**Background**

Sheet-metal shops load laser and shear tables from pallets of steel sheet. Two people lift each sheet, or one waits for the overhead crane. They need a floor-standing pneumatic cantilever manipulator that grips a sheet by vacuum, so that one operator can lift, guide and set it down. The maker is a steel fabricator with a small machine shop. Its lathe takes 1000 mm between centres, and it has no line-boring equipment.

**Goals**

- Lift 300 kg of flat steel sheet, from 1000 x 1000 to 3000 x 1500 mm.
- Give 3600 mm of travel along the arm and at least 180 degrees of swing.
- Take the last sheet off a 144 mm high pallet, and set sheets on tables up to 700 mm high.
- Need no more than 150 N of hand force to move the rated load sideways.
- Serve one shift a day, with about 150 lifts.

**Constraints**

- Supply: shop air at 0.6 to 0.8 MPa. There is no mains electricity at the site.
- Floor: eight M20 anchors cast in on a 560 mm square, at its corners and mid-sides.
- Height: 4000 mm at most. Mass: 750 kg at most, without load.
- Vacuum safety after EN 13155: the grip holds twice the load at the vacuum where the warning starts, and holds the load for five minutes after the air fails.
- One wrong movement of a control must not drop a hanging sheet.
- Environment: indoors, 5 to 40 °C, with oily sheets and scale dust.
- Volume: 200 a year.
- Works cost: under 9,000 euros, including bought parts.

---

**What the sheet asks of the machine**

The payload weighs 300 x 9.81 = 2.94 kN. I estimate the rising frame at 97 kg, so the lift needs 397 x 9.81 = 3.9 kN. With rod and trolley, about 420 kg (4.1 kN) hangs from the boom, 3820 mm from the pivot at worst. The boom itself is about 165 kg.

**Lifting with air alone**

1. *One powered axis besides the grip.* Drives for swing and travel would add cost and controls. Rolling resistance at 1 to 2% of 4.1 kN is only 41 to 82 N, so the operator pushes.

2. *A direct cylinder, hung rod upward.* An air hoist would hang the frame from a hook close above it, so an off-centre sheet would tilt it more. The cylinder's barrel rises with the frame, which keeps valves and handle together. A 125 mm bore with a 40 mm rod gives 11,015 mm² x 0.5 MPa = 5.5 kN. A 100 mm bore would give 3.3 kN and stall. The sealed regulator also limits overload to (5.5 - 0.95) / 2.94 = 1.5 times the payload.

3. *Stroke 800 mm.* The cup lips work from 85 to 885 mm above the floor. On a 144 mm pallet, 30 mm of cup float and 20 mm of lip closing still leave 9 mm of stroke.

4. *A two-piece rod.* Rod and extension together are 1320 mm long, too much for the lathe. The chromed rod is 971 mm with its thread. A 385 mm extension, which never enters the seal, is screwed on and pinned. A shackle and swivel eye let the cylinder hang plumb and keep most side load off the rod bush.

**A long arm that stays level**

5. *Two tubes and an adjustable stay.* A single 120 x 100 x 5 tube would dip about 60 mm under the payload. A 200 x 100 x 6 tube would dip about 15 mm and weigh about 102 kg, against 95 kg for my two tubes alone, but without a stay it couldn't be levelled: shims under the column would do so in one direction only. I put a 100 x 80 x 4 chord above the 120 x 100 x 5 boom tube, joined by three pairs of side plates. A turnbuckle stay sets the level, so that the trolley doesn't roll away. Beyond the chord, the boom tube alone sees 4.1 kN x 560 mm, about 33 MPa.

6. *Enclosed track.* A bought 80 x 60 x 5 section keeps scale off the wheels. Four 48 mm wheels run on ball bearings; two small bearings in the slot stop skewing.

7. *Two self-aligning pivots.* The overturning moment is 4.1 x 3.82 + 1.6 x 1.9 = 18.7 kN m. Bearings 588 mm apart each carry 32 kN. Plain bushes that far apart would need line-boring. Spherical roller bearings 22208 accept misalignment, and their static rating is about 90 kN. The lower one also carries 5.7 kN of weight, so it sees 32 + 2.5 x 5.7 = 46 kN. Friction, without the seals, is about 2 x 32 kN x 0.002 x 20 mm = 2.6 N m. The upper bearing floats axially.

8. *A 250 x 250 x 8 column.* Its bending lets the payload dip about 9 mm at full reach; a 5 mm wall would allow 14 mm. At the floor, about 20 kN m puts 17 kN on the worst anchor.

**Holding the sheet when something fails**

9. *Eight cups.* At -50 kPa each 148 mm plate holds 0.86 kN. Eight hold 6.9 kN against the required 5.9 kN; six would hold 5.2 kN. The lips are NBR because the sheets are oily. Each stem hangs on a 53 N/mm rubber spring that shares the load.

10. *The main beam is the vacuum tank.* Sealed, the 90 x 90 x 4 tube holds 14.6 litres and saves a separate vessel. If it stands at -70 kPa when the air fails, it reaches -50 kPa after five minutes at a leak of 20/101 x 14.6/5 = 0.6 litres of free air a minute.

11. *Release by two hands, and only once landed.* The vacuum lever gets air only while "down" is held, and release is the opposite way. An interlock passes that air only below 0.03 MPa in the rod end. The empty frame alone needs about 0.09 MPa, so it must be standing on its cups. A stroke-end valve shuts in the last 4 mm, so hanging on the end stop doesn't count as landing.

12. *Pneumatic guards.* Full lift pressure comes only at -50 kPa. A lock valve holds height and a non-return valve holds vacuum if air fails. The warning unit has its own 9 V cell.

**Making 200 a year**

- *Column, boom, beam and arms:* sawn S355 tube, welded. Castings would need patterns and buy nothing here. Closed boom tubes get vents for welding.
- *Plates, gussets, seat and control box:* laser-cut steel, bent where needed.
- *Bearing blocks:* milled, welded to the root post, then bored one at a time.
- *Cylinder:* drawn aluminium barrel, milled covers, turned piston, bronze rod bush.
- *Pins, wheels, stems and swivels:* turned. The cups are moulded round laser-cut aluminium plates.
- *Bought:* track, bearings, seals, shackle, swivel eye, valves, ejector, hose carriers and fittings.

**Air lines**

One 12 mm hose runs from the column through two carriers in the track, past the rod guard to the control box. Its loop by the handle gives slack for lift and turning. Each arm has a shut-off valve for its two cups, turned with a removable key, and its hoses have loops for adjustment.

**Putting it up and keeping it running**

1. Weld and bore the root post; weld column, boom and frame; paint.
2. Anchor the column. Fit the boom with its stay, then the stub pins; level it.
3. Slide in carriers and trolley, and close the track with the end plate.
4. Build the cylinder, add the extension and eye, and bolt it to its seat.
5. Slide in the beam, then the arms with their cup holders already on; fit the valves and the frame's hoses, then the box's cover.
6. Hang the frame, lay the supply hose, set throttles, test the interlocks and proof-load.

For service, the end plate releases the trolley and two nipples grease the pivots.

**Check against the brief**

- *300 kg:* met by lift force, 5.5 against 3.9 kN; proof load to be done. Strength and fatigue of the boom's root, welds and stay aren't shown, and must be worked out before that.
- *Sheet sizes:* met at 3000 x 1500 mm, with eight cups, whose lips reach 1005 and 551 mm from the middle, inside 1500 and 750 mm. On 1000 x 1000 mm, 300 kg need all eight too; the four inner cups alone have a limit of 175 kg. For this the beam's cable ties are moved in, the inner arms set 190 mm and the outer ones 400 mm from the middle, and their cups 355 and 130 mm from the beam's centre line. Closing by 20 mm spreads a lip's 33 mm overhang to √(33² + 20²) = 39 mm, so the 230 mm lips grow to 242 mm. The stems stand 46 mm beside their arms, so the lips reach 400 - 46 + 121 = 475 mm out, inside the sheet's 500 mm, and the closest two centres are 254 mm apart. Still to be tried is whether the cup hoses' slack stays clear of sheet and lips at this setting; if not, it needs shorter hoses.
- *Travel 3600 mm:* met by the empty machine, from 220 to 3820 mm; the innermost part needs the frame raised and turned round the column. Missed with a sheet in the grip: even with the boom straight out, a 1000 mm wide sheet meets the column 390 mm from the pivot and a 1500 mm wide one at 640 mm, which leaves 3430 and 3180 mm. Is that enough for the buyer, or must the boom grow by 3600 - 3180 = 420 mm, at the cost of more dip?
- *Swing:* met, 220 degrees with the trolley run out.
- *Pallet and table:* table met, with lips up to 885 mm. Last sheet on the pallet to be tested: of the 9 mm of stroke left, the stroke-end valve takes 4, and the boom springs up a few millimetres as the frame's weight comes off it. The column's share of that is 9 x 97/300 = 3 mm, which leaves 2 mm for the boom's own. That share must be calculated, and the rod extension lengthened if it is more; the table leaves 185 mm for this.
- *Hand force:* to be tested; 41 to 82 N estimated, plus hose drag and the loaded boom's slope, which adds 41 N for each 1% and has yet to be calculated.
- *150 lifts a day:* endurance to be tested.
- *Air only, 0.6 to 0.8 MPa:* met; the lift is regulated to 0.5 MPa.
- *Anchors:* met, eight holes on 560 mm.
- *Height:* met, 3600 mm.
- *Mass:* met by estimate, about 650 kg from the parts' volumes; to be weighed.
- *Twice the load at warning:* met by calculation with eight cups; 6.9 kN at -50 kPa, and the warning starts at -55 kPa.
- *Five minutes without air:* to be tested by leak rate.
- *One wrong movement:* met, by the two-lever release and landing interlock; to be proved on each machine. A manual override on the grip valve would bypass both, so the valve has none; after an air failure a landed sheet therefore stays gripped until the air is back or the vacuum has leaked away. Opening an arm's shut-off valve whose cups are off the sheet would let the vacuum out. These valves have a sunk square spindle instead of a lever, and turn only with a removable key, used while the frame stands on its cups.
- *Oil, dust and temperature:* to be tested.
- *Lathe and boring limits:* met as drawn; the longest turned part is the 971 mm rod, and each bearing seat is bored by itself. The rod lock named below needs a chromed rod over 1000 mm long, which must be bought finished.
- *Cost:* not costed. Hand-moved axes, tube weldments, the beam as tank and separately bored seats serve it, but a priced parts list must be held against the 9,000 euros.
- *200 a year:* not shown; the welding and machining hours must be added up.

Leaving out a rod lock leaves one hazard: if the full load is torn off, trapped air may throw the frame up by an estimated 270 mm. The operator must stand behind the grips, not over them. That isn't enough: the cylinder must get a one-way rod lock that stops the frame from rising whenever the lift lever isn't at "up" or a sheet is torn off, yet always lets it sink. Its closing time has to be tested.

The model below still lacks the rod lock. I hold back its release until the lock is in, the sums still open above are done and the buyer has answered on the boom's length.

design.py (build123d, millimetres) builds the pieces and their assembly, and ends with product, the parts list, where each made piece names the folder of its shop programs. Its other words: bodies: what moves as one, the first standing still; joins: how the copies of a body hold; joints: a tree, each at 0 in the pose drawn; stops: copies that meet at the end of a range; couples: gears, screws, belts and cables; followers: pushed along until they touch; springs: their two ends; cables: drawn only; order: each copy with the way it comes from, and how far; show: about six seconds of the product at work; stands: false if it is held, hung or bolted down; mounted: what a wall, door or bench holds; carries: the load of its use; yearly: how many are made in a year; spec: the ratings, loads, sizes and flows of such a product; drives: what moves each axis; tools: tool points with their payload; tolerances: datums, sizes and fits that matter, by piece. Part 1 of 4:

FILE: design.py
"""Pneumatic cantilever vacuum lifting manipulator: 300 kg, 3600 mm of travel."""
from math import cos, radians, sin, sqrt, tan

from build123d import *


# ---- Pose
SLEW, YAW = -41, 42  # boom and main beam, from +x
REACH = 3810  # pivot to piston rod
LIFT_DOWN = 560

# ---- Ranges and ratings
TRAVEL, REACH_MIN, SWING, STROKE, FLOAT, TILT = 3600, 220, 110, 800, 30, 15
PAYLOAD, BAR_LIFT, BAR_MAX = 300, 5, 8

# ---- Threads: diameter, pitch
PITCH = {4: 0.7, 5: 0.8, 6: 1, 8: 1.25, 10: 1.5, 12: 1.75, 16: 2, 20: 2.5, 24: 3}
G18, G14, G12 = (9.728, 0.907), (13.157, 1.337), (20.955, 1.814)  # ISO 228 pipe threads
FINE = 1.5
LEAD_IN, PRESS = 0.5, 0.04

# ---- Column
HEIGHT, COLUMN, COLUMN_WALL, COLUMN_R = 3600, 250, 8, 20
FACE = COLUMN / 2
BASE, BASE_T, BASE_TURN, BASE_VENT = 680, 20, 45, 40
ANCHOR_SQUARE, ANCHOR_HOLE, ANCHOR_L = 560, 22, 60  # eight M20 floor anchors
COLUMN_CAP, COLUMN_CAP_T = 240, 8
COLUMN_TOP = HEIGHT - COLUMN_CAP_T
GUSSET_T, GUSSET_FOOT, GUSSET_TOP, GUSSET_H, GUSSET_AT, GUSSET_TOE, WELD_CLIP = 12, 195, 45, 700, 85, 20, 15
GUSSET_HOLE, GUSSET_HOLE_AT = 100, (90, 120)
SERVICE_Y, SERVICE_Z, SERVICE_EARS, SERVICE_EAR_Z, SERVICE_EAR_T = -10, 1370, 48, 45, 4

# ---- Slew pivot
PIVOT_X = 235
POST, POST_WALL, POST_R, POST_Z0, POST_Z1 = 100, 8, 12, 2845, 3480
BRACKET_T, BRACKET_W, BRACKET_NOSE, BRACKET_GAP = 20, 240, 80, 10
PIVOT_END_PLAY = 2  # the upper bearing floats on its pin
LOWER_BRACKET_Z, UPPER_BRACKET_Z = POST_Z0 - BRACKET_GAP - BRACKET_T, POST_Z1 + BRACKET_GAP + PIVOT_END_PLAY
RIB_L, RIB_AT, RIB_TOE, LOWER_RIB_H, UPPER_RIB_H = 140, 66, 10, 195, 75
PIVOT_BORE, PIVOT_OD, PIVOT_W = 40, 80, 23  # spherical roller bearing 22208
PIVOT_SEAT = PIVOT_OD - 0.035  # the middle of P7
SEAL_BORE, SEAL_W = 50, 8
BLOCK_H, BLOCK_SEAT, BLOCK_BORE, BLOCK_DEPTH = 55, 35, 72, 42
BEARING_Z, NIPPLE_Z = BLOCK_SEAT - PIVOT_W, BLOCK_SEAT - PIVOT_W / 2
STUB_FLANGE_D, STUB_FLANGE_T, STUB_PCD, STUB_SCREW = 96, 14, 76, 10
STUB_D, STUB_JOURNAL, STUB_SHOULDER = SEAL_BORE - 0.05, PIVOT_BORE - 0.02, BRACKET_T + BRACKET_GAP + BEARING_Z
STUB_L = STUB_SHOULDER + PIVOT_W + 4
STUB_LEAD_D, STUB_LEAD_L = 47, 4  # a cone leads the seal's lip onto the shank, and ends at the 22208's least shoulder
VENT_D, POST_VENT_Z = 6, 40  # closed tubes are vented for welding
SLEW_PAD_L, SLEW_PAD_W, SLEW_PAD_FLOOR, SLEW_PAD_HOLES, SLEW_PAD_Y, SLEW_PAD_Z = 230, 44, 10, 70, 82, 3030
SLEW_PAD_T, SLEW_PAD_SLOPE = 27, SWING - 90  # at its middle; its face lies flat on the boom's side

# ---- Boom
BOOM_W, BOOM_H, BOOM_WALL, BOOM_R, BOOM_Z, BOOM_L = 100, 120, 5, 10, 2910, 3910
BOOM_X0, BOOM_MID = POST / 2, BOOM_Z + BOOM_H / 2
CHORD_H, CHORD_WALL, CHORD_R, CHORD_Z, CHORD_END, CHORD_CAP_T = 80, 4, 8, 3065, 3260, 4
CHORD_TOP = CHORD_Z + CHORD_H
SIDE_PLATE_L, SIDE_PLATE_H, SIDE_PLATE_T, SIDE_PLATE_Z = 120, 165, 6, 3052
SIDE_PLATE_X = [1070, 2135, 3200]
STAY_Z, STAY_ANGLE, STAY_BOLT = 3452, 5.5, 20
STAY_LUG_H, STAY_LUG_R, STAY_LUG_T, STAY_LUG_HOLE, STAY_SHIM_T = 45, 25, 15, 20.5, 2
LUG_FOOT, LUG_PAD_L, LUG_PAD_W, LUG_PAD_T = (-30, 70), 200, 80, 12  # spread the stay's pull over the chord
STAY_END_Z = CHORD_TOP + LUG_PAD_T + STAY_LUG_H
STAY_L = (STAY_Z - STAY_END_Z) / sin(radians(STAY_ANGLE))  # pin to pin
STAY_X = BOOM_X0 + STAY_LUG_H
STAY_END_X = STAY_X + STAY_L * cos(radians(STAY_ANGLE))
STAY_D, STAY_WALL, STAY_TUBE_AT, STAY_TUBE_L, STAY_ROD_L = 48.3, 3.2, 520, 1480, (500, 600)
PLUG_RIM, PLUG_IN, PLUG_MARK, TOMMY_HOLE, TOMMY_AT = 10, 20, 1, 12, 150
CLEVIS, CLEVIS_SLOT, CLEVIS_L, CLEVIS_THROAT, CLEVIS_NOSE, CLEVIS_THREAD = 40, 20.2, 80, 40, 25, 30  # DIN 71752 G20x40
STAY_PIN_THREAD, STAY_PIN_THREAD_L = 16, 22  # shoulder screw ISO 7379 20 x 40
TIP_T, TIP_HOLE_Y, TIP_HOLE_Z = 12, 22, 32
END_PLATE_T, END_PLATE_Z0, END_PLATE_Z1 = 12, 2845, 3040
TIP_POST_X, TIP_POST_L, TIP_POST_IN = BOOM_L + END_PLATE_T / 2, 220, 14
ANCHOR_CLIP_X, ANCHOR_CLIP_Z = 290, 2935

# ---- Track
TRACK_W, TRACK_H, TRACK_T, TRACK_R, TRACK_SLOT = 80, 60, 5, 8, 22  # one cold-rolled section
TRACK_X0, TRACK_Z = 60, BOOM_Z - TRACK_H
TRACK_L = BOOM_L - TRACK_X0
STOP_D, STOP_BOLT, STOP_H = 22, 10, 42  # the trolley meets it, the carriers pass under it
CLEAT_L, CLEAT_H, CLEAT_T = 45, 40, 10
BUFFER_D, BUFFER_L = 25, 20

# ---- Trolley and hanger
TROLLEY_L, TROLLEY_T, TROLLEY_TOP, TROLLEY_NOSE, LUG_HALF, LUG_R, LUG_DROP = 140, 15, 17, 21.5, 44, 28, 109.5
STOP_X = REACH_MIN - (TROLLEY_L + STOP_D) / 2
WHEEL_D, WHEEL_W, WHEEL_X, WHEEL_Y, WHEEL_WEB, WHEEL_SHOULDER = 48, 16, 35, 13, 24, 4
WHEEL_GROOVE, WHEEL_GROOVE_W, WHEEL_CLIP_T = 29.4, 1.3, 1.2  # circlip DIN 472
AXLE_Z = TRACK_Z + TRACK_T + WHEEL_D / 2
WHEEL_BEARING = (12, 28, 8)  # bearing 6001
GUIDE_BEARING = (6, 19, 6)  # bearing 626
BEARING_Y = WHEEL_Y + WHEEL_W - WHEEL_SHOULDER - WHEEL_BEARING[2]
AXLE_D, AXLE_SEAT, AXLE_L, CLIP_GROOVE, CLIP_GROOVE_W, CLIP_T = 12.005, 12.04, 58, 11.5, 1.1, 1  # circlip DIN 471
CLIP_Y = BEARING_Y + WHEEL_BEARING[2] + 0.2
GUIDE_X, GUIDE_SPACER_L, GUIDE_TAP = 58, 2, 12
CARRIER_L, CARRIER_NECK, CARRIER_CLAMP_Z, SUPPLY_HOSE = 35, 20.5, 2812, 12
CARRIER_X = [1740, 3260]
CARRIER_HOME = [REACH_MIN - TROLLEY_L / 2 - CARRIER_L * behind for behind in (1.5, 0.5)]
SHACKLE_BOW, SHACKLE_PIN, SHACKLE_GAP, SHACKLE_EYE, SHACKLE_IN = 19, 22, 31, 46, 60
LUG_HOLE = SHACKLE_PIN + 0.4
PIN_Z = AXLE_Z - LUG_DROP
EYE_OD, EYE_ID, EYE_COLLAR, EYE_THREAD, EYE_SHANK, EYE_OUT = 90, 60, 50, 24, 54, 14
SADDLE_Z = PIN_Z - SHACKLE_PIN / 2 - SHACKLE_IN
EYE_Z = SADDLE_Z - EYE_ID / 2
ROD_TOP = EYE_Z - EYE_OD / 2 - EYE_OUT

# ---- Main beam; heights in the lifting frame count from its middle
BEAM, BEAM_WALL, BEAM_R, BEAM_L, BEAM_CAP_T = 90, 4, 8, 2180, 12
BEAM_CAP, ARM_STOP_U, ARM_STOP_L = BEAM - 2, (BEAM_L + BEAM_CAP_T) / 2, 10  # a screw under each cap keeps the arms on
SLEEVE, SLEEVE_WALL, SLEEVE_R, SLEEVE_L, SLIDE_PLAY = 100, 4, 8, 60, 1
WELD_NUT_HOLE = 10.5  # for the pilot of a weld nut DIN 929 M8
SEAT_SLEEVE_U, BEAM_TIE_U, ARM_TIE_V, TIE_W = 120, 660, 150, 8
ARM_U = [-930, -290, 290, 930]
STEM_SIDE = [1, -1, -1, -1]  # the side of each arm on which its stems stand
BEAM_PORT_U = [-30, 0, 30]  # ejector, alarm valve, grip valve
TRIM_STOP_U = 45  # two screws under the beam end its trim before a fitting meets a sleeve
SEAT_L, SEAT_W, SEAT_H, SEAT_T, SEAT_BEND, SEAT_CORNER, SEAT_HOLE, SEAT_HOLE_U, SEAT_HOLE_Z = 340, 220, 52, 8, 10, 20, 9, 130, 32
SEAT_Z = SLEEVE / 2 + SLIDE_PLAY

# ---- Cylinder: ISO 15552 size 125, four M12 on a 110 square, G1/2 ports
BORE, BARREL_OD, COVER, COVER_R, TIE_SQUARE, TIE_D, TIE_THREAD = 125, 133, 140, 12, 110, 14, 12
FOOT_H, HEAD_H, SPIGOT_D, SPIGOT_L, NOSE_D, NOSE_L = 45, 50, BORE - 0.2, 12, 62, 25
ORING_ROOT, ORING_W, ORING_AT = 121, 3.5, 6
ROD_D, ROD_L, EXTENSION_L = 40, 935, 385  # the lathe takes 1000, so the length that never enters the seal is a piece of its own
ROD_NECK_D, ROD_NECK_L, ROD_BAR_HOLE = 34, 24, 10  # a bar through the neck holds the rod while its ends are tightened
ROD_LEAD_ANGLE, ROD_FOOT_D = 20, 37  # cones lead the rod seal and the piston's O-ring onto the chromed face
ROD_THREAD, ROD_THREAD_L, ROD_RELIEF_D, ROD_RELIEF = (27, 2), 36, 24, 4  # M27 x 2, as ISO 15552 has it
ROD_PIN_AT, EXTENSION_FLATS, EXTENSION_FLATS_L = 18, 36, 30
PISTON_D, PISTON_H, PISTON_RECESS, PISTON_HOLE, PISTON_PILOT = BORE - 0.6, 44, 10, 17, 2
PISTON_RING_ROOT, PISTON_RING_Z = ROD_D + 4, 40
PISTON_LAND_D, PISTON_RELIEF = 64, 1  # only this land meets the head, so that the air reaches the rest of the face at the stroke's end
CUP_SEAL_ROOT, CUP_SEAL_W, CUP_SEAL_AT, GUIDE_ROOT, GUIDE_W = 110, 8, 4, 122, 10
CUSHION_D, CUSHION_L, CUSHION_BORE, CUSHION_DEPTH, CUSHION_SEAL_OD, CUSHION_SEAL_W = 48, 25, 52, 42, 58, 7
CUSHION_FLOOR, CUSHION_LIP_D, SEAL_LIP = 15, 54, 3  # a lip keeps each seal in its groove
BUSH_OD, BUSH_L, ROD_SEAL_OD, ROD_SEAL_W, ROD_LIP_D, ROD_CLEAR = 46, 28, 50, 10, 45, 41
NOSE_BARB_D, NOSE_BARB_W, NOSE_BARB_Z = 58, 6, 7  # the guard sinks into this groove
PORT_DEPTH, PORT_WAY, FOOT_PORT_Z, HEAD_PORT_Z = 16, 10, 24, 18
BLEED_D, BLEED_AT, NEEDLE_GLAND_D, NEEDLE_GLAND_L, NEEDLE_TAP, NEEDLE_SEAT = 3, 36, 8, 16, 29, 36.5
NEEDLE_HEAD, NEEDLE_L, NEEDLE_RING_AT, NEEDLE_TRAVEL = 9, 21, 5, 4  # from its seat to its circlip; it stands half open
NEEDLE_MOUTH_D, NEEDLE_MOUTH_L, NEEDLE_GROOVE, NEEDLE_CLIP_AT = 10, 3.5, 10.4, 1  # circlip DIN 472; the O-ring passes its groove untouched
NEEDLE_SUNK = NEEDLE_CLIP_AT + CLIP_T + NEEDLE_TRAVEL / 2
SENSE_X, SENSE_IN, SENSE_TAP = 32, 28, 10  # two taps on the rod end, round the corner from the lock valve: one bleeds it, the other is the interlock's alone
END_VALVE_AT, END_VALVE_TAP, END_VALVE_HOLE, END_VALVE_STROKE = (20, 48), 12, 8.5, 4  # its plunger meets the piston
GUARD_D, GUARD_L, GUARD_BORE, GUARD_CLIP_AT = 80, 210, 42, 31
BARREL_L = STROKE + PISTON_H + 2 * SPIGOT_L
FOOT_Z = SEAT_Z + SEAT_T
BARREL_Z = FOOT_Z + FOOT_H
HEAD_Z = BARREL_Z + BARREL_L
HEAD_TOP = HEAD_Z + HEAD_H
PISTON_Z = HEAD_Z - SPIGOT_L - LIFT_DOWN - PISTON_H
ROD_Z = PISTON_Z + PISTON_H - PISTON_RECESS
ROD_SHOULDER = ROD_TOP - EXTENSION_L
BEAM_Z = ROD_SHOULDER - ROD_L - ROD_Z
TIE_IN, TIE_OUT, TIE_THREAD_L, TIE_HOLE = 21, 17, 26, 14.5  # each rod's shoulder seats on the bottom cover
TIE_RELIEF_D, TIE_RELIEF, TIE_KEY = 9.4, 3, 6
TIE_L = TIE_IN + BARREL_L + HEAD_H + TIE_OUT

# ---- Arms, stems and cups
ARM, ARM_WALL, ARM_R, ARM_L, ARM_CAP_WALL, ARM_CAP_L = 50, 3, 6, 1064, 4, 42
ARM_Z = -SLEEVE / 2 - SLIDE_PLAY - ARM / 2
HOLDER, HOLDER_V, BOSS_D, BOSS_L = 60, 430, 32, 50
HOLDER_Z, STEM_OFFSET = ARM_Z + SLIDE_PLAY, (HOLDER + BOSS_D) / 2
STEM_D, STEM_THREAD, STEM_TOP_L, STEM_WASHER_D, STEM_WASHER_T = 14, 10, 19, 25, 4
STEM_BUSH_D, STEM_BUSH_IN, STEM_FLANGE_D, STEM_FLANGE_T, STEM_SPIGOT_L = 18, 16, 26, 3, 18
SPRING_OD, SPRING_WIRE, SPRING_COILS, SPRING_FREE, SPRING_L = 24, 1.7, 5.5, 57, STEM_SPIGOT_L + FLOAT  # it still presses when the rated load sinks the stem
STEM_RUBBER_D, STEM_RUBBER_L = 26, 32  # the stem hangs on it; the rated load sinks it 7 mm
STEM_SEAT = BOSS_L / 2 + STEM_FLANGE_T
STEM_UP, STEM_DOWN = STEM_SEAT + STEM_RUBBER_L, STEM_SEAT + SPRING_L
BALL_D, BALL_W, BALL_DROP, BALL_THREAD, BALL_THREAD_L = 26, 21, 109, 8, 14
STEM_KEY, BALL_KEY, SOCKET_DEPTH = 5, 8, 6  # hexagon sockets
SWIVEL_D, SWIVEL_H, SWIVEL_FLATS, SWIVEL_PORT_Z, SWIVEL_WAY = 68, 20, 64, 10, 8
SWIVEL_STUD, SWIVEL_THREAD, SWIVEL_THREAD_L, BALL_Z, SEAT_ANGLE = 20, 42, 11, 33, 35
SWIVEL_CAP_D, SWIVEL_CAP_RIM, SWIVEL_CAP_TOP, SWIVEL_CAP_H = 54, 10, 30, 27
HOOK_HOLE, HOOK_DEPTH = 5, 3  # for a hook spanner DIN 1810 B
CUP_D, CUP_H, CUP_TOP_D, CUP_PLATE_D, CUP_PLATE_T, CUP_PAD_D, CUP_PAD_T = 230, 38, 155, 148, 12, 110, 6
CUP_SKIN_D, CUP_SKIN_T = 72, 2  # the rubber wraps over the plate's top
KNOB_D, KNOB_H, KNOB_STUD = 32, 20, 20
TEE_OFF, TEE_DROP, TEE_LEG, TEE_FOOT = 12, 10, 22, 12

# ---- Handle and control box
HANDLE_Z, HANDLE_WALL, HANDLE_R, BOX_V = SEAT_Z + ARM / 2, 5, 10, 545
STRAP_V, STRAP_L, STRAP_W, STRAP_T = 105, 90, 30, 8  # ties the handle arm's underside to the seat's
HANDLE_L = BOX_V - SEAT_W / 2
BOX_W, BOX_D, BOX_H, BOX_REAR_H, BOX_FLAT, BOX_T, BOX_BEND, BOX_Z = 280, 195, 80, 52, 60, 3, 3, 35
VALVE_U, VALVE_Z, VALVE_HOLE, VALVE_L, VALVE_PORTS, LEVER_OUT, LEVER_SWING = 35, 30, 22.5, 70, 20, 12, 20
GRIP_U, GRIP_Z, GRIP_TUBE, GRIP_WALL, GRIP_D, GRIP_L = 112, 24, 22, 2, 30, 120
GRIP_TUBE_L = BOX_D - BOX_T + GRIP_L + 5
GAUGE_D, GAUGE_HOLE, GAUGE_AT = 50, 51, 38
BUTTON_U, BUTTON_AT, BUTTON_STROKE = -83, 70, 4
WARNING_L, WARNING_W, WARNING_H, WARNING_NECK = 84, 56, 28, 22  # across from the button
INLET_AT, BUNDLE_AT, BUNDLE_HOLE, GROMMET_HOLE = (104, 54), (58, 41), 38, 16
COVER_GROMMETS = [(0, 82), (84, 100), (-BUTTON_U, 124)]  # gauge, ejector, warning unit
CLIP_REACH, CLIP_RISE, CLIP_STUD = 22, 34, 12
COVER_T, COVER_RAIL_W, COVER_RAIL_T, COVER_SILL, COVER_SCREW_V = 2, 20, 5, 25, 60
COVER_RAIL_U = BOX_W / 2 - BOX_T - COVER_RAIL_W / 2
EJECTOR_V, EJECTOR_L, EJECTOR_H, EJECTOR_SCREWS = 460, 100, 30, 38
MANIFOLD_V, MANIFOLD_L, MANIFOLD_H, MANIFOLD_PORTS, MANIFOLD_SCREWS = 215, 110, 25, 22, [(-11, -46), (11, 46)]
# Five valves in a row on the handle arm's far side: each one's middle along the arm, and its length
AIR_VALVES = {"Alarm valve": (150, 44), "Lift guard": (215, 44), "Empty guard": (289, 44), "Lift regulator": (381, 80), "Grip valve": (461, 70)}
AIR_T, AIR_H, AIR_SCREW_IN, AIR_LANE, AIR_LANE_OUT, AIR_LANE_FAR, AIR_NIPPLE = 24, 40, 6, 13, 35, 48, 12

ON_FLOOR = (Align.CENTER, Align.CENTER, Align.MIN)
HANGING = (Align.CENTER, Align.CENTER, Align.MAX)


# ---- Sketches that many pieces share
def half_section(outside, inside=None):
    """The section of a round piece; outside and inside are (diameter, z), from the bottom up."""
    inside = inside or [(0, outside[0][1]), (0, outside[-1][1])]
    with BuildSketch(Plane.XZ) as section:
        Polygon(*[(d / 2, z) for d, z in outside + inside[::-1]], align=None)
    return section.sketch


def turned(outside, inside=None):
    with BuildPart() as part:
        revolve(half_section(outside, inside), Axis.Z)
    return part.part


def round_outside(d, z0, z1, chamfer=LEAD_IN):
    return [(d - 2 * chamfer, z0), (d, z0 + chamfer), (d, z1 - chamfer), (d - 2 * chamfer, z1)]


def round_inside(d, z0, z1, chamfer=LEAD_IN):
    return [(d + 2 * chamfer, z0), (d, z0 + chamfer), (d, z1 - chamfer), (d + 2 * chamfer, z1)]


def box_section(plane, width, height, wall, radius):
    with BuildSketch(plane) as section:
        RectangleRounded(width, height, radius)
        RectangleRounded(width - 2 * wall, height - 2 * wall, radius - wall, mode=Mode.SUBTRACT)
    return section.sketch


def hexagon(across, z=0):
    with BuildSketch(Plane.XY.offset(z)) as section:
        RegularPolygon(across / 2, 6, major_radius=False)
    return section.sketch


def at(point, way, across=None):
    """A place with its z along way."""
    return Location(Plane(origin=point, x_dir=across, z_dir=way))


X, Y, Z = Vector(1, 0, 0), Vector(0, 1, 0), Vector(0, 0, 1)
ANCHORS = [(i * ANCHOR_SQUARE / 2, j * ANCHOR_SQUARE / 2) for i in (-1, 0, 1) for j in (-1, 0, 1) if i or j]
TIE_RODS = [(i * TIE_SQUARE / 2, j * TIE_SQUARE / 2) for i in (-1, 1) for j in (-1, 1)]
TIP_HOLES = [(i * TIP_HOLE_Y, j * TIP_HOLE_Z) for i in (-1, 1) for j in (-1, 1)]
STUB_SCREWS = [tuple(Vector(STUB_PCD / 2, 0).rotate(Axis.Z, 45 + 90 * i))[:2] for i in range(4)]
SERVICE_SCREWS = [(FACE, SERVICE_Y + s * SERVICE_EARS, SERVICE_Z + SERVICE_EAR_Z) for s in (-1, 1)]
SLEW_PAD_SCREWS = [(FACE, i * SLEW_PAD_Y, SLEW_PAD_Z + j * SLEW_PAD_HOLES) for i in (-1, 1) for j in (-1, 1)]
HANDLE_SCREWS = [*[(0, EJECTOR_V + s * EJECTOR_SCREWS) for s in (-1, 1)], *[(u, MANIFOLD_V + v) for u, v in MANIFOLD_SCREWS]]
AIR_SCREW_V = [v + s * (length / 2 - AIR_SCREW_IN) for v, length in AIR_VALVES.values() for s in (-1, 1)]


# ---- Column
def make_base_plate():
    with BuildPart() as part:
        with BuildSketch():
            RectangleRounded(BASE, BASE, 5)
            Circle(BASE_VENT / 2, mode=Mode.SUBTRACT)  # vents the column
            with Locations(*ANCHORS):
                Circle(ANCHOR_HOLE / 2, mode=Mode.SUBTRACT)
        extrude(amount=BASE_T)
    return part.part


def make_column():
    with BuildPart() as part:
        extrude(box_section(Plane.XY.offset(BASE_T), COLUMN, COLUMN, COLUMN_WALL, COLUMN_R), COLUMN_TOP - BASE_T)
        for holes, d in ((SERVICE_SCREWS, 6), (SLEW_PAD_SCREWS, 8)):
            with Locations(*[at(hole, X) for hole in holes]):
                Hole(d / 2, COLUMN_WALL + 1)
    return part.part


def make_column_cap():
    with BuildPart() as part:
        with BuildSketch():
            RectangleRounded(COLUMN_CAP, COLUMN_CAP, COLUMN_R - (COLUMN - COLUMN_CAP) / 2)
        extrude(amount=COLUMN_CAP_T)
    return part.part


def make_gusset():
    with BuildPart() as part:
        with BuildSketch():
            Polygon((WELD_CLIP, 0), (GUSSET_FOOT, 0), (GUSSET_FOOT, GUSSET_TOE), (GUSSET_TOP, GUSSET_H - GUSSET_TOE),
                    (GUSSET_TOP - GUSSET_TOE, GUSSET_H), (0, GUSSET_H), (0, WELD_CLIP), align=None)
            with Locations(GUSSET_HOLE_AT):
                Circle(GUSSET_HOLE / 2, mode=Mode.SUBTRACT)
        extrude(amount=GUSSET_T)
    return part.part


SLEW_PAD_RISE = SLEW_PAD_W / 2 * tan(radians(SLEW_PAD_SLOPE))
SLEW_PAD = [(-SLEW_PAD_W / 2, 0), (SLEW_PAD_W / 2, 0), (SLEW_PAD_W / 2, SLEW_PAD_T - SLEW_PAD_RISE), (-SLEW_PAD_W / 2, SLEW_PAD_T + SLEW_PAD_RISE)]


def make_slew_pad():
    """Ends the slew: boom tube and chord both meet it. It lies on the column at z = 0."""
    with BuildPart() as part:
        with BuildSketch(Plane.YZ):
            Polygon(*SLEW_PAD, align=None)
        extrude(amount=SLEW_PAD_L / 2, both=True)
        with Locations(*[(s * SLEW_PAD_HOLES, 0, SLEW_PAD_FLOOR) for s in (-1, 1)]):
            Hole(9 / 2)
            Cylinder(18 / 2, SLEW_PAD_T, align=ON_FLOOR, mode=Mode.SUBTRACT)
    return part.part


def make_pivot_bracket():
    """Round the pivot's axis; the pin's flange lies on z = 0. Its back reaches round the column's corners, in line with the side walls."""
    back = FACE - COLUMN_R / 4 - PIVOT_X
    with BuildPart() as part:
        with BuildSketch():
            with BuildLine():
                Polyline((0, BRACKET_NOSE), (back, BRACKET_W / 2), (back, -BRACKET_W / 2), (0, -BRACKET_NOSE))
                ThreePointArc((0, -BRACKET_NOSE), (BRACKET_NOSE, 0), (0, BRACKET_NOSE))
            make_face()
            with Locations((-PIVOT_X, 0)):
                RectangleRounded(COLUMN, COLUMN, COLUMN_R, mode=Mode.SUBTRACT)
        extrude(amount=BRACKET_T, dir=Z)
        revolve(half_section([(SEAL_BORE + 2, 0), (SEAL_BORE, 1), (SEAL_BORE, BRACKET_T)]), Axis.Z, mode=Mode.SUBTRACT)
        with Locations(*STUB_SCREWS):
            Hole(STUB_SCREW / 2)
    return part.part


def rib(height):
    with BuildPart() as part:
        with BuildSketch():
            Polygon((WELD_CLIP, 0), (RIB_L, 0), (RIB_L, RIB_TOE), (RIB_TOE, height), (0, height), (0, WELD_CLIP), align=None)
        extrude(amount=GUSSET_T)
    return part.part


def make_lower_rib():
    return rib(LOWER_RIB_H)


def make_upper_rib():
    return rib(UPPER_RIB_H)


# ---- Slew pivot: each end of the root post turns on its own short pin, in a bearing that aligns itself
STUB_OUTSIDE = [*round_outside(STUB_FLANGE_D, -STUB_FLANGE_T, 0, 1), (STUB_D, 0), (STUB_D, STUB_SHOULDER - STUB_LEAD_L), (STUB_LEAD_D, STUB_SHOULDER),
                (STUB_JOURNAL, STUB_SHOULDER), (STUB_JOURNAL, STUB_L - 2), (STUB_JOURNAL - 3, STUB_L)]


def make_stub_pin():
    with BuildPart() as part:
        revolve(half_section(STUB_OUTSIDE), Axis.Z)
        with Locations(*STUB_SCREWS):
            Hole((STUB_SCREW + 1) / 2)
    return part.part


def make_bearing_block():
    """The seat opens toward z = 0; its floor keeps the grease in."""
    with BuildPart() as part:
        with BuildSketch():
            RectangleRounded(POST, POST, POST_R)
        extrude(amount=BLOCK_H)
        revolve(half_section([(PIVOT_SEAT + 2, 0), (PIVOT_SEAT, 1), (PIVOT_SEAT, BLOCK_SEAT), (BLOCK_BORE, BLOCK_SEAT), (BLOCK_BORE, BLOCK_DEPTH)]), Axis.Z, mode=Mode.SUBTRACT)
        with Locations(at((0, POST / 2, NIPPLE_Z), Y)):
            Hole(6 / 2, (POST - PIVOT_OD) / 2 + 1)
    return part.part


# ---- Boom
def make_root_post():
    with BuildPart() as part:
        extrude(box_section(Plane.XY, POST, POST, POST_WALL, POST_R), POST_Z1 - POST_Z0 - 2 * BLOCK_H)
        with Locations(at((0, POST / 2, POST_VENT_Z), Y)):
            Hole(VENT_D / 2, POST_WALL + 1)
    return part.part


def make_boom_tube():
    with BuildPart() as part:
        extrude(box_section(Plane.YZ.offset(BOOM_X0), BOOM_W, BOOM_H, BOOM_WALL, BOOM_R), BOOM_L - TIP_T - BOOM_X0)
        with Locations(at((ANCHOR_CLIP_X, BOOM_W / 2, ANCHOR_CLIP_Z - BOOM_MID), Y)):
            Hole(5 / 2, BOOM_WALL + 1)
        with Locations((BOOM_X0 + BOOM_W, 0, BOOM_H / 2)):  # vent, under the chord
            Hole(VENT_D / 2, BOOM_WALL + 1)
    return part.part


def make_upper_chord():
    with BuildPart() as part:
        extrude(box_section(Plane.YZ.offset(BOOM_X0), BOOM_W, CHORD_H, CHORD_WALL, CHORD_R), CHORD_END - BOOM_X0)
        with Locations((ANCHOR_CLIP_X, 0, -CHORD_H / 2)):  # vent
            Hole(VENT_D / 2, CHORD_WALL + 1)
    return part.part


def make_chord_cap():
    with BuildPart() as part:
        with BuildSketch():
            RectangleRounded(BOOM_W - 2, CHORD_H - 2, CHORD_R - 1)
        extrude(amount=CHORD_CAP_T)
    return part.part


def make_side_plate():
    with BuildPart() as part:
        with BuildSketch():
            RectangleRounded(SIDE_PLATE_L, SIDE_PLATE_H, 3)
        extrude(amount=SIDE_PLATE_T)
    return part.part


def make_stay_tube():
    """A turnbuckle: a bar through the cross hole turns it to level the boom."""
    with BuildPart() as part:
        with BuildSketch():
            Circle(STAY_D / 2)
            Circle(STAY_D / 2 - STAY_WALL, mode=Mode.SUBTRACT)
        extrude(amount=STAY_TUBE_L)
        with Locations(at((0, 0, TOMMY_AT), X)):
            Hole(TOMMY_HOLE / 2)
    return part.part


PLUG_D, PLUG_RIM_D, PLUG_MARK_Z = STAY_D - 2 * STAY_WALL - 0.5, 48, 3
STAY_PLUG = ([(PLUG_D - 2, -PLUG_IN), (PLUG_D, 1 - PLUG_IN), (PLUG_D, 0), (PLUG_RIM_D, 0), (PLUG_RIM_D, PLUG_RIM - 5), (PLUG_RIM_D - 10, PLUG_RIM)],
             [(STAY_BOLT, -PLUG_IN), (STAY_BOLT, PLUG_RIM)])


def make_stay_plug():
    return turned(*STAY_PLUG)


def make_left_hand_plug():
    """A groove round its rim marks the left-hand thread."""
    with BuildPart() as part:
        revolve(half_section(*STAY_PLUG), Axis.Z)
        with BuildSketch(Plane.XZ):
            with Locations((PLUG_RIM_D / 2, PLUG_MARK_Z)):
                Rectangle(PLUG_MARK, PLUG_MARK, align=(Align.CENTER, Align.MIN))
        revolve(axis=Axis.Z, mode=Mode.SUBTRACT)
    return part.part


def make_root_lug():
    """Round its pin; the straight back, at -x, is welded."""
    with BuildPart() as part:
        with BuildSketch():
            Circle(STAY_LUG_R)
            Rectangle(STAY_LUG_H, 2 * STAY_LUG_R, align=(Align.MAX, Align.CENTER))
            Circle(STAY_LUG_HOLE / 2, mode=Mode.SUBTRACT)
        extrude(amount=STAY_LUG_T)
    return part.part


def make_chord_lug():
    """Round its pin; it stands on the lug pad, at -y."""
    with BuildPart() as part:
        with BuildSketch():
            Circle(STAY_LUG_R)
            Polygon((LUG_FOOT[0], -STAY_LUG_H), (LUG_FOOT[1], -STAY_LUG_H), (LUG_FOOT[1], RIB_TOE - STAY_LUG_H),
                    tuple(Vector(STAY_LUG_R, 0).rotate(Axis.Z, 45))[:2], (-STAY_LUG_R, 0), align=None)
            Circle(STAY_LUG_HOLE / 2, mode=Mode.SUBTRACT)
        extrude(amount=STAY_LUG_T)
    return part.part


def make_lug_pad():
    with BuildPart() as part:
        with BuildSketch():
            RectangleRounded(LUG_PAD_L, LUG_PAD_W, 10)
        extrude(amount=LUG_PAD_T)
    return part.part


def make_tip_plate():
    with BuildPart() as part:
        with BuildSketch():
            RectangleRounded(BOOM_W, BOOM_H, BOOM_R)
            with Locations(*TIP_HOLES):
                Circle(8 / 2, mode=Mode.SUBTRACT)
        extrude(amount=TIP_T)
    return part.part


def make_end_plate():
    """Round the boom tube's middle."""
    with BuildPart() as part:
        with BuildSketch():
            with Locations((0, (END_PLATE_Z0 + END_PLATE_Z1) / 2 - BOOM_MID)):
                RectangleRounded(BOOM_W, END_PLATE_Z1 - END_PLATE_Z0, 8)
            with Locations(*TIP_HOLES, (0, AXLE_Z - BOOM_MID)):
                Circle(9 / 2, mode=Mode.SUBTRACT)
        extrude(amount=END_PLATE_T)
        with Locations(at((0, END_PLATE_Z1 - BOOM_MID, END_PLATE_T / 2), Y)):
            Cylinder(8 / 2, TIP_POST_IN + 3, align=HANGING, mode=Mode.SUBTRACT)
            Cylinder(6.8 / 2, TIP_POST_IN + 7, align=HANGING, mode=Mode.SUBTRACT)
    return part.part


# ---- Track
def make_track_cleat():
    """Stiffens a side of the track at its open end."""
    with BuildPart() as part:
        with BuildSketch():
            RectangleRounded(CLEAT_L, CLEAT_H, 2)
        extrude(amount=CLEAT_T)
    return part.part


# ---- Trolley
def make_trolley_plate():
    """Round the middle between its axles; y is up."""
    half = TROLLEY_L / 2
    with BuildPart() as part:
        with BuildSketch():
            with BuildLine():
                Polyline((LUG_R, -LUG_DROP), (LUG_HALF, -LUG_DROP / 2), (LUG_HALF, -TROLLEY_NOSE), (half, -TROLLEY_NOSE), (half, TROLLEY_TOP),
                         (-half, TROLLEY_TOP), (-half, -TROLLEY_NOSE), (-LUG_HALF, -TROLLEY_NOSE), (-LUG_HALF, -LUG_DROP / 2), (-LUG_R, -LUG_DROP))
                ThreePointArc((-LUG_R, -LUG_DROP), (0, -LUG_DROP - LUG_R), (LUG_R, -LUG_DROP))
            make_face()
            with Locations((0, -LUG_DROP)):
                Circle(LUG_HOLE / 2, mode=Mode.SUBTRACT)
        extrude(amount=TROLLEY_T)
        with Locations(*[at((s * WHEEL_X, 0, 0), -Z) for s in (-1, 1)]):
            CounterSinkHole(WHEEL_BEARING[0] / 2, WHEEL_BEARING[0] / 2 + LEAD_IN, counter_sink_angle=90)
        with Locations(*[at((s * GUIDE_X, -TROLLEY_NOSE, TROLLEY_T / 2), -Y) for s in (-1, 1)]):
            Cylinder(6 / 2, GUIDE_TAP, align=HANGING, mode=Mode.SUBTRACT)
            Cylinder(5 / 2, GUIDE_TAP + 4, align=HANGING, mode=Mode.SUBTRACT)
    return part.part


def make_axle():
    with BuildPart() as part:
        revolve(half_section(round_outside(AXLE_D, -AXLE_L / 2, AXLE_L / 2, 1)), Axis.Z)
        Cylinder(AXLE_SEAT / 2, TROLLEY_T)
        for z in (CLIP_Y, -CLIP_Y - CLIP_GROOVE_W):
            revolve(half_section([(AXLE_D + 1, z), (AXLE_D + 1, z + CLIP_GROOVE_W)], [(CLIP_GROOVE, z), (CLIP_GROOVE, z + CLIP_GROOVE_W)]), Axis.Z, mode=Mode.SUBTRACT)
    return part.part


WHEEL_SPACER_L = BEARING_Y - TROLLEY_T / 2
WHEEL_SPACER = [(16, 0), (16, WHEEL_SPACER_L)], [(12.2, 0), (12.2, WHEEL_SPACER_L)]
GUIDE_SPACER = [(10, 0), (10, GUIDE_SPACER_L)], [(6.2, 0), (6.2, GUIDE_SPACER_L)]
SHACKLE_SPACER_L = 7
SHACKLE_SPACER = [(36, 0), (36, SHACKLE_SPACER_L)], [(22.5, 0), (22.5, SHACKLE_SPACER_L)]
WHEEL_SEAT, WHEEL_GROOVE_Z = WHEEL_BEARING[1] - 0.02, WHEEL_SHOULDER + WHEEL_BEARING[2]
WHEEL = (round_outside(WHEEL_D, 0, WHEEL_W, 1),
         [(WHEEL_WEB, 0), (WHEEL_WEB, WHEEL_SHOULDER), (WHEEL_SEAT, WHEEL_SHOULDER), (WHEEL_SEAT, WHEEL_W - LEAD_IN), (WHEEL_SEAT + 1, WHEEL_W)])


def make_wheel_spacer():
    return turned(*WHEEL_SPACER)


def make_guide_spacer():
    return turned(*GUIDE_SPACER)


def make_shackle_spacer():
    return turned(*SHACKLE_SPACER)


def make_wheel():
    """Its bearing lies between the shoulder and a circlip."""
    with BuildPart() as part:
        revolve(half_section(*WHEEL), Axis.Z)
        with Locations((0, 0, WHEEL_GROOVE_Z)):
            Cylinder(WHEEL_GROOVE / 2, WHEEL_GROOVE_W, align=ON_FLOOR, mode=Mode.SUBTRACT)
    return part.part


# ---- Cylinder
BARREL = round_outside(BARREL_OD, 0, BARREL_L, 0.3), [(BORE + 2, 0), (BORE, 3), (BORE, BARREL_L - 3), (BORE + 2, BARREL_L)]


def make_barrel():
    return turned(*BARREL)


def spigot_section(z, way):
    """Centres the barrel and carries its O-ring; it stands on z and points up (1) or down (-1)."""
    steps = [(SPIGOT_D, 0), (SPIGOT_D, ORING_AT - ORING_W / 2), (ORING_ROOT, ORING_AT - ORING_W / 2), (ORING_ROOT, ORING_AT + ORING_W / 2),
             (SPIGOT_D, ORING_AT + ORING_W / 2), (SPIGOT_D, SPIGOT_L - 1), (SPIGOT_D - 2, SPIGOT_L)]
    return half_section([(d, z + way * h) for d, h in steps][::way])


def cushion_section(z, way):
    """The room for a cushion nose and its seal, sunk from the spigot's face at z."""
    steps = [(CUSHION_BORE, CUSHION_DEPTH), (CUSHION_BORE, SEAL_LIP + CUSHION_SEAL_W), (CUSHION_SEAL_OD, SEAL_LIP + CUSHION_SEAL_W), (CUSHION_SEAL_OD, SEAL_LIP),
             (CUSHION_LIP_D, SEAL_LIP), (CUSHION_LIP_D, LEAD_IN), (CUSHION_LIP_D + 1, 0)]
    return half_section([(d, z - way * h) for d, h in steps][::way])


NEEDLE_CONE, NEEDLE_DRILLED = LEAD_IN / tan(radians(30)), NEEDLE_SEAT - (5 - BLEED_D) / 2 / tan(radians(59))  # the tap drill's point forms the seat
NEEDLE_WAY = [(BLEED_D, -NEEDLE_SEAT), (5, -NEEDLE_DRILLED), (5, -NEEDLE_TAP), (6, -NEEDLE_TAP), (6, -NEEDLE_GLAND_L),
              (NEEDLE_GLAND_D, -NEEDLE_GLAND_L), (NEEDLE_GLAND_D, -NEEDLE_MOUTH_L - NEEDLE_CONE),
              (NEEDLE_GLAND_D + 2 * LEAD_IN, -NEEDLE_MOUTH_L), (NEEDLE_MOUTH_D, -NEEDLE_MOUTH_L), (NEEDLE_MOUTH_D, -NEEDLE_CLIP_AT - CLIP_GROOVE_W),
              (NEEDLE_GROOVE, -NEEDLE_CLIP_AT - CLIP_GROOVE_W), (NEEDLE_GROOVE, -NEEDLE_CLIP_AT), (NEEDLE_MOUTH_D, -NEEDLE_CLIP_AT), (NEEDLE_MOUTH_D, 0)]


def air_ways(port_z, face_z, way):
    """The G1/2 port on +x, and the bleed that the cushion needle on +y throttles. Run out to its circlip, the needle still has 7 turns in its thread, and its O-ring in the reamed gland."""
    needle_way = turned(NEEDLE_WAY)
    with BuildPart() as ways:
        with Locations(at((COVER / 2, 0, port_z), X)):
            Cylinder(G12[0] / 2, PORT_DEPTH, align=HANGING)
            Cylinder((G12[0] - G12[1]) / 2, PORT_DEPTH + 4, align=HANGING)
            Cylinder(PORT_WAY / 2, COVER / 2, align=HANGING)
        with Locations(at((0, COVER / 2, port_z), Y)):
            add(needle_way)
            Cylinder(BLEED_D / 2, COVER / 2, align=HANGING)
        with Locations(at((0, BLEED_AT, face_z), way * Z)):
            Cylinder(BLEED_D / 2, abs(face_z - port_z), align=HANGING)
    return ways.part


def make_bottom_cover():
    with BuildPart() as part:
        with BuildSketch():
            RectangleRounded(COVER, COVER, COVER_R)
            with Locations(*TIE_RODS):
                Circle(TIE_THREAD / 2, mode=Mode.SUBTRACT)
        extrude(amount=FOOT_H)
        revolve(spigot_section(FOOT_H, 1), Axis.Z)
        revolve(cushion_section(FOOT_H + SPIGOT_L, 1), Axis.Z, mode=Mode.SUBTRACT)
        add(air_ways(FOOT_PORT_Z, FOOT_H + SPIGOT_L, 1), mode=Mode.SUBTRACT)
    return part.part


BUSH_Z, NOSE_TOP = CUSHION_DEPTH - SPIGOT_L, HEAD_H + NOSE_L
ROD_SEAL_TOP = NOSE_TOP - SEAL_LIP
GLAND = [(BUSH_OD, BUSH_Z), (BUSH_OD, BUSH_Z + BUSH_L), (ROD_CLEAR, BUSH_Z + BUSH_L), (ROD_CLEAR, ROD_SEAL_TOP - ROD_SEAL_W), (ROD_SEAL_OD, ROD_SEAL_TOP - ROD_SEAL_W),
         (ROD_SEAL_OD, ROD_SEAL_TOP), (ROD_LIP_D, ROD_SEAL_TOP), (ROD_LIP_D, NOSE_TOP - LEAD_IN), (ROD_LIP_D + 1, NOSE_TOP)]
NOSE = [(NOSE_D, HEAD_H), *[(d, HEAD_H + NOSE_BARB_Z + s * NOSE_BARB_W / 2) for d, s in ((NOSE_D, -1), (NOSE_BARB_D, -1), (NOSE_BARB_D, 1), (NOSE_D, 1))],
        (NOSE_D, NOSE_TOP - 1), (NOSE_D - 2, NOSE_TOP)]
SENSE_TAPS = [(Vector(s * SENSE_X, COVER / 2, HEAD_PORT_Z), Y) for s in (-1, 1)]  # mouth and outward way


def make_head_cover():
    with BuildPart() as part:
        with BuildSketch():
            RectangleRounded(COVER, COVER, COVER_R)
            with Locations(*TIE_RODS):
                Circle(TIE_HOLE / 2, mode=Mode.SUBTRACT)
        extrude(amount=HEAD_H)
        revolve(spigot_section(0, -1), Axis.Z)
        revolve(half_section(NOSE), Axis.Z)
        revolve(cushion_section(-SPIGOT_L, -1), Axis.Z, mode=Mode.SUBTRACT)
        revolve(half_section(GLAND), Axis.Z, mode=Mode.SUBTRACT)
        add(air_ways(HEAD_PORT_Z, -SPIGOT_L, -1), mode=Mode.SUBTRACT)
        with Locations(*[at(mouth, outward) for mouth, outward in SENSE_TAPS]):  # G1/8, each open to the rod end by its own hole
            Cylinder(G18[0] / 2, SENSE_TAP, align=HANGING, mode=Mode.SUBTRACT)
            Cylinder((G18[0] - G18[1]) / 2, SENSE_TAP + 3, align=HANGING, mode=Mode.SUBTRACT)
            Cylinder(BLEED_D / 2, SENSE_IN + BLEED_D, align=HANGING, mode=Mode.SUBTRACT)
        with Locations(*[mouth - outward * SENSE_IN for mouth, outward in SENSE_TAPS]):
            Cylinder(BLEED_D / 2, HEAD_PORT_Z + SPIGOT_L, align=HANGING, mode=Mode.SUBTRACT)
        with Locations((*END_VALVE_AT, HEAD_H)):  # G1/4, for the stroke-end valve
            Cylinder(G14[0] / 2, END_VALVE_TAP, align=HANGING, mode=Mode.SUBTRACT)
            Cylinder((G14[0] - G14[1]) / 2, END_VALVE_TAP + 4, align=HANGING, mode=Mode.SUBTRACT)
            Cylinder(END_VALVE_HOLE / 2, HEAD_H + SPIGOT_L, align=HANGING, mode=Mode.SUBTRACT)
    return part.part


def key_socket(key, end):
    """A broached hexagon socket with its chip room, sunk into the face at end."""
    with BuildPart() as socket:
        with BuildSketch(Plane(end)):
            RegularPolygon(key / 2, 6, major_radius=False)
        extrude(amount=-SOCKET_DEPTH)
        with Locations(end):
            Cylinder(key / 2 - 0.05, SOCKET_DEPTH + 2, align=HANGING)
    return socket.part


TIE_NECK = TIE_L - TIE_THREAD_L - TIE_RELIEF
TIE_OUTSIDE = [(TIE_THREAD - 2, 0), (TIE_THREAD, 1), (TIE_THREAD, TIE_IN - TIE_RELIEF), (TIE_RELIEF_D, TIE_IN - TIE_RELIEF), (TIE_RELIEF_D, TIE_IN), (TIE_D, TIE_IN),
               (TIE_D, TIE_NECK - 1), (TIE_THREAD, TIE_NECK), (TIE_THREAD, TIE_L - 1), (TIE_THREAD - 2, TIE_L)]


def make_tie_rod():
    with BuildPart() as part:
        revolve(half_section(TIE_OUTSIDE), Axis.Z)
        add(key_socket(TIE_KEY, Pos(0, 0, TIE_L)), mode=Mode.SUBTRACT)
    return part.part


ROD_NECK_Z, ROD_TIP = ROD_L - ROD_NECK_L, ROD_L + ROD_THREAD_L
ROD_NECK_LEAD, ROD_FOOT_LEAD = [(ROD_D - d) / 2 / tan(radians(ROD_LEAD_ANGLE)) for d in (ROD_NECK_D, ROD_FOOT_D)]
ROD_OUTSIDE = [(ROD_FOOT_D, 0), (ROD_D, ROD_FOOT_LEAD), (ROD_D, ROD_NECK_Z - ROD_NECK_LEAD), (ROD_NECK_D, ROD_NECK_Z), (ROD_NECK_D, ROD_L),
               (ROD_RELIEF_D, ROD_L), (ROD_RELIEF_D, ROD_L + ROD_RELIEF), (ROD_THREAD[0], ROD_L + ROD_RELIEF), (ROD_THREAD[0], ROD_TIP - 1.5), (ROD_THREAD[0] - 3, ROD_TIP)]
ROD_HOLES = [(ROD_BAR_HOLE, ROD_L - ROD_NECK_L / 2), (6, ROD_L + ROD_PIN_AT)]  # diameter, height
ROD_TAP = (16, PITCH[16], 38, 46)  # diameter, pitch, thread, drilled depth
EXTENSION_TAPS = [(*ROD_THREAD, 42, 50), (EYE_THREAD, PITCH[EYE_THREAD], 45, 56)]  # rod end, eye end
EXTENSION_OUTSIDE = round_outside(ROD_D, 0, EXTENSION_L, 1)
EXTENSION_PINS = [ROD_PIN_AT, EXTENSION_L - ROD_PIN_AT]


def tapped_section(d, pitch, thread, depth):
    """A blind thread, sunk from z = 0."""
    return [(d - pitch, -depth), (d - pitch, -thread), (d, -thread), (d, 0)]


def make_piston_rod():
    """Its chromed face is unbroken: both cross holes lie above the cone, where the rod seal passes clear."""
    socket = turned(tapped_section(*ROD_TAP))
    with BuildPart() as part:
        revolve(half_section(ROD_OUTSIDE), Axis.Z)
        with Locations(at((0, 0, 0), -Z)):
            add(socket, mode=Mode.SUBTRACT)
        for d, z in ROD_HOLES:
            with Locations(at((0, 0, z), Y)):
                Hole(d / 2, ROD_D)
    return part.part


def make_rod_extension():
    """Goes on after the head, and is tightened on the rod's shoulder. A spring pin locks each of its threads."""
    sockets = [turned(tapped_section(*tap)) for tap in EXTENSION_TAPS]
    with BuildPart() as part:
        revolve(half_section(EXTENSION_OUTSIDE), Axis.Z)
        for end, socket in zip((at((0, 0, 0), -Z), at((0, 0, EXTENSION_L), Z)), sockets):
            with Locations(end):
                add(socket, mode=Mode.SUBTRACT)
        with Locations(*[(s * (EXTENSION_FLATS + ROD_D) / 2, 0, EXTENSION_L) for s in (-1, 1)]):  # spanner flats
            Box(ROD_D, ROD_D, EXTENSION_FLATS_L, align=HANGING, mode=Mode.SUBTRACT)
        with Locations(*[at((0, 0, z), Y) for z in EXTENSION_PINS]):
            Hole(6 / 2, ROD_D)
    return part.part

PISTON_FLOOR = PISTON_H - PISTON_RECESS
PISTON_GROOVES = [(CUP_SEAL_ROOT, CUP_SEAL_AT, CUP_SEAL_W), (GUIDE_ROOT, (PISTON_H - GUIDE_W) / 2, GUIDE_W), (CUP_SEAL_ROOT, PISTON_H - CUP_SEAL_AT - CUP_SEAL_W, CUP_SEAL_W)]
PISTON_TOP = PISTON_H + CUSHION_L
PISTON_FACE = PISTON_H - PISTON_RELIEF
PISTON = ([*round_outside(PISTON_D, 0, PISTON_FACE, 1), (PISTON_LAND_D, PISTON_FACE), (PISTON_LAND_D, PISTON_H),
           (CUSHION_D, PISTON_H), (CUSHION_D, PISTON_TOP - 6), (CUSHION_D - 3, PISTON_TOP)],
          [(CUSHION_D + 0.05, 0), (CUSHION_D + 0.05, PISTON_PILOT), (PISTON_HOLE, PISTON_PILOT), (PISTON_HOLE, PISTON_FLOOR),
           (ROD_D + 0.05, PISTON_FLOOR), (ROD_D + 0.05, PISTON_TOP - LEAD_IN), (ROD_D + 1, PISTON_TOP)])


def make_piston():
    """Its hub is the upper cushion nose; an O-ring in the hub seals on the rod."""
    with BuildPart() as part:
        revolve(half_section(*PISTON), Axis.Z)
        with Locations((0, 0, PISTON_RING_Z)):
            Cylinder(PISTON_RING_ROOT / 2, ORING_W, mode=Mode.SUBTRACT)
        for root, z, width in PISTON_GROOVES:
            revolve(half_section([(BORE, z), (BORE, z + width)], [(root, z), (root, z + width)]), Axis.Z, mode=Mode.SUBTRACT)
    return part.part


CUSHION_NOSE = [(CUSHION_D - 1, 0), (CUSHION_D, LEAD_IN), (CUSHION_D, CUSHION_L - 6), (CUSHION_D - 3, CUSHION_L)]
CUSHION_PLUG = CUSHION_NOSE, [(PISTON_HOLE, 0), (PISTON_HOLE, CUSHION_FLOOR), (26, CUSHION_FLOOR), (26, CUSHION_L)]
ROD_BUSH = round_outside(BUSH_OD + 0.09, 0, BUSH_L), round_inside(ROD_D + 0.12, 0, BUSH_L)  # pressing in closes the bore by about 0.06
ROD_GUARD = (round_outside(GUARD_D, 0, GUARD_L, 2),
             [(NOSE_D + 0.5, 0), (NOSE_D - 1.5, 1), (NOSE_D - 1.5, NOSE_L), (GUARD_BORE, NOSE_L), (GUARD_BORE, GUARD_L)])


def make_cushion_plug():
    return turned(*CUSHION_PLUG)


def make_rod_bush():
    return turned(*ROD_BUSH)


def make_rod_guard():
    with BuildPart() as part:
        revolve(half_section(*ROD_GUARD), Axis.Z)
        with Locations((GUARD_CLIP_AT, 0, GUARD_L)):
            Cylinder(6 / 2, CLIP_STUD + 3, align=HANGING, mode=Mode.SUBTRACT)
            Cylinder(5 / 2, CLIP_STUD + 6, align=HANGING, mode=Mode.SUBTRACT)
    return part.part


# ---- Lifting frame
SEAT_HOLES = [(i * SEAT_HOLE_U, j * SEAT_W / 2, SEAT_HOLE_Z) for i in (-1, 1) for j in (-1, 1)]


def make_cylinder_seat():
    with BuildPart() as part:
        with BuildSketch(Plane.YZ) as section:
            Rectangle(SEAT_W, SEAT_H, align=(Align.CENTER, Align.MIN))
            fillet(section.vertices().group_by(Axis.Y)[0], SEAT_BEND + SEAT_T)
            with Locations((0, SEAT_T)):
                RectangleRounded(SEAT_W - 2 * SEAT_T, 2 * SEAT_H, SEAT_BEND, align=(Align.CENTER, Align.MIN), mode=Mode.SUBTRACT)
        extrude(amount=SEAT_L / 2, both=True)
        fillet(part.edges().filter_by(Axis.Y).group_by(Axis.Z)[-1], SEAT_CORNER)
        with Locations(*TIE_RODS):
            Hole(13.5 / 2)
        with Locations(*[at(hole, Y) for hole in SEAT_HOLES]):
            Hole(SEAT_HOLE / 2, SEAT_T + 1)
    return part.part


def make_main_beam():
    """Closed at both ends, it is the vacuum reservoir."""
    with BuildPart() as part:
        extrude(box_section(Plane.YZ, BEAM, BEAM, BEAM_WALL, BEAM_R), BEAM_L / 2, both=True)
        with Locations(*[at((u, BEAM / 2, 0), Y) for u in BEAM_PORT_U]):
            Hole(G14[0] / 2, BEAM_WALL + 1)
        with Locations(*[(s * TRIM_STOP_U, 0, -BEAM / 2) for s in (-1, 1)]):
            Hole(6 / 2, BEAM_WALL + 1)
    return part.part


def make_beam_cap():
    with BuildPart() as part:
        with BuildSketch():
            RectangleRounded(BEAM_CAP, BEAM_CAP, BEAM_R - 1)
        extrude(amount=BEAM_CAP_T)
        with Locations(at((BEAM_CAP / 2, 0, BEAM_CAP_T / 2), X)):
            Cylinder(6 / 2, ARM_STOP_L + 2, align=HANGING, mode=Mode.SUBTRACT)
            Cylinder(5 / 2, ARM_STOP_L + 6, align=HANGING, mode=Mode.SUBTRACT)
    return part.part


def make_beam_sleeve():
    with BuildPart() as part:
        extrude(box_section(Plane.YZ, SLEEVE, SLEEVE, SLEEVE_WALL, SLEEVE_R), SLEEVE_L / 2, both=True)
        with Locations(at((0, -SLEEVE / 2, 0), Y)):
            Hole(WELD_NUT_HOLE / 2, SLEEVE_WALL + 1)
    return part.part


def make_cross_arm():
    with BuildPart() as part:
        extrude(box_section(Plane.XZ, ARM, ARM, ARM_WALL, ARM_R), ARM_L / 2, both=True)
        with Locations((0, 0, -ARM / 2)):  # for the hose tee
            Hole(4 / 2, ARM_WALL + 1)
    return part.part


def make_holder_sleeve():
    with BuildPart() as part:
        extrude(box_section(Plane.XZ, HOLDER, HOLDER, SLEEVE_WALL, SLEEVE_R), SLEEVE_L / 2, both=True)
        with Locations((0, 0, HOLDER / 2)):
            Hole(WELD_NUT_HOLE / 2, SLEEVE_WALL + 1)
    return part.part


HOLDER_BOSS = round_outside(BOSS_D, -BOSS_L / 2, BOSS_L / 2), round_inside(STEM_BUSH_D, -BOSS_L / 2, BOSS_L / 2)
STEM_BUSH_TOP = STEM_FLANGE_T + STEM_SPIGOT_L
STEM_BUSH = ([(STEM_BUSH_D - 1, -STEM_BUSH_IN), (STEM_BUSH_D + PRESS, 1 - STEM_BUSH_IN), (STEM_BUSH_D + PRESS, 0), (STEM_FLANGE_D, 0), (STEM_FLANGE_D, STEM_FLANGE_T),
              (STEM_BUSH_D, STEM_FLANGE_T), (STEM_BUSH_D, STEM_BUSH_TOP - LEAD_IN), (STEM_BUSH_D - 1, STEM_BUSH_TOP)],
             [(STEM_D, -STEM_BUSH_IN), (STEM_D, STEM_BUSH_TOP)])
BALL_TOP, BALL_RELIEF_D = BALL_W / 2 - BALL_DROP, 6.2
STEM_Z0, STEM_Z1, STEM_RUN, STEM_RELIEF, STEM_RELIEF_D = BALL_TOP - BALL_THREAD_L, STEM_UP + STEM_TOP_L, STEM_D - 0.1, 3, 7.8
STEM_OUTSIDE = [(BALL_THREAD - 2, STEM_Z0), (BALL_THREAD, STEM_Z0 + 1), (BALL_THREAD, BALL_TOP - 2), (BALL_RELIEF_D, BALL_TOP - 2), (BALL_RELIEF_D, BALL_TOP),
                (STEM_THREAD, BALL_TOP), (STEM_THREAD, -STEM_DOWN - STEM_RELIEF), (STEM_RELIEF_D, -STEM_DOWN - STEM_RELIEF), (STEM_RELIEF_D, -STEM_DOWN),
                *round_outside(STEM_RUN, -STEM_DOWN, STEM_UP, 0.3),
                (STEM_RELIEF_D, STEM_UP), (STEM_RELIEF_D, STEM_UP + STEM_RELIEF), (STEM_THREAD, STEM_UP + STEM_RELIEF), (STEM_THREAD, STEM_Z1 - 1), (STEM_THREAD - 2, STEM_Z1)]


def make_holder_boss():
    return turned(*HOLDER_BOSS)


def make_stem_bush():
    return turned(*STEM_BUSH)


def make_cup_stem():
    with BuildPart() as part:
        revolve(half_section(STEM_OUTSIDE), Axis.Z)
        add(key_socket(STEM_KEY, Pos(0, 0, STEM_Z1)), mode=Mode.SUBTRACT)
    return part.part


def make_stem_spring():
    return turned([(SPRING_OD, 0), (SPRING_OD, SPRING_L)], [(SPRING_OD - 2 * SPRING_WIRE, 0), (SPRING_OD - 2 * SPRING_WIRE, SPRING_L)])


def make_stem_ball():
    """A key in its underside tightens it, through the open swivel cap."""
    with BuildPart() as part:
        Sphere(BALL_D / 2)
        Cylinder(BALL_D, BALL_W, mode=Mode.INTERSECT)
        Hole(BALL_THREAD / 2)
        extrude(hexagon(BALL_KEY + 0.1, -BALL_W / 2), SOCKET_DEPTH, mode=Mode.SUBTRACT)
    return part.part


def ball_seat(height):
    """The diameter of the cone that holds the ball, so far above or below its centre."""
    return 2 * ((BALL_D / 2 + 0.08) / cos(radians(SEAT_ANGLE)) - abs(height) * tan(radians(SEAT_ANGLE)))
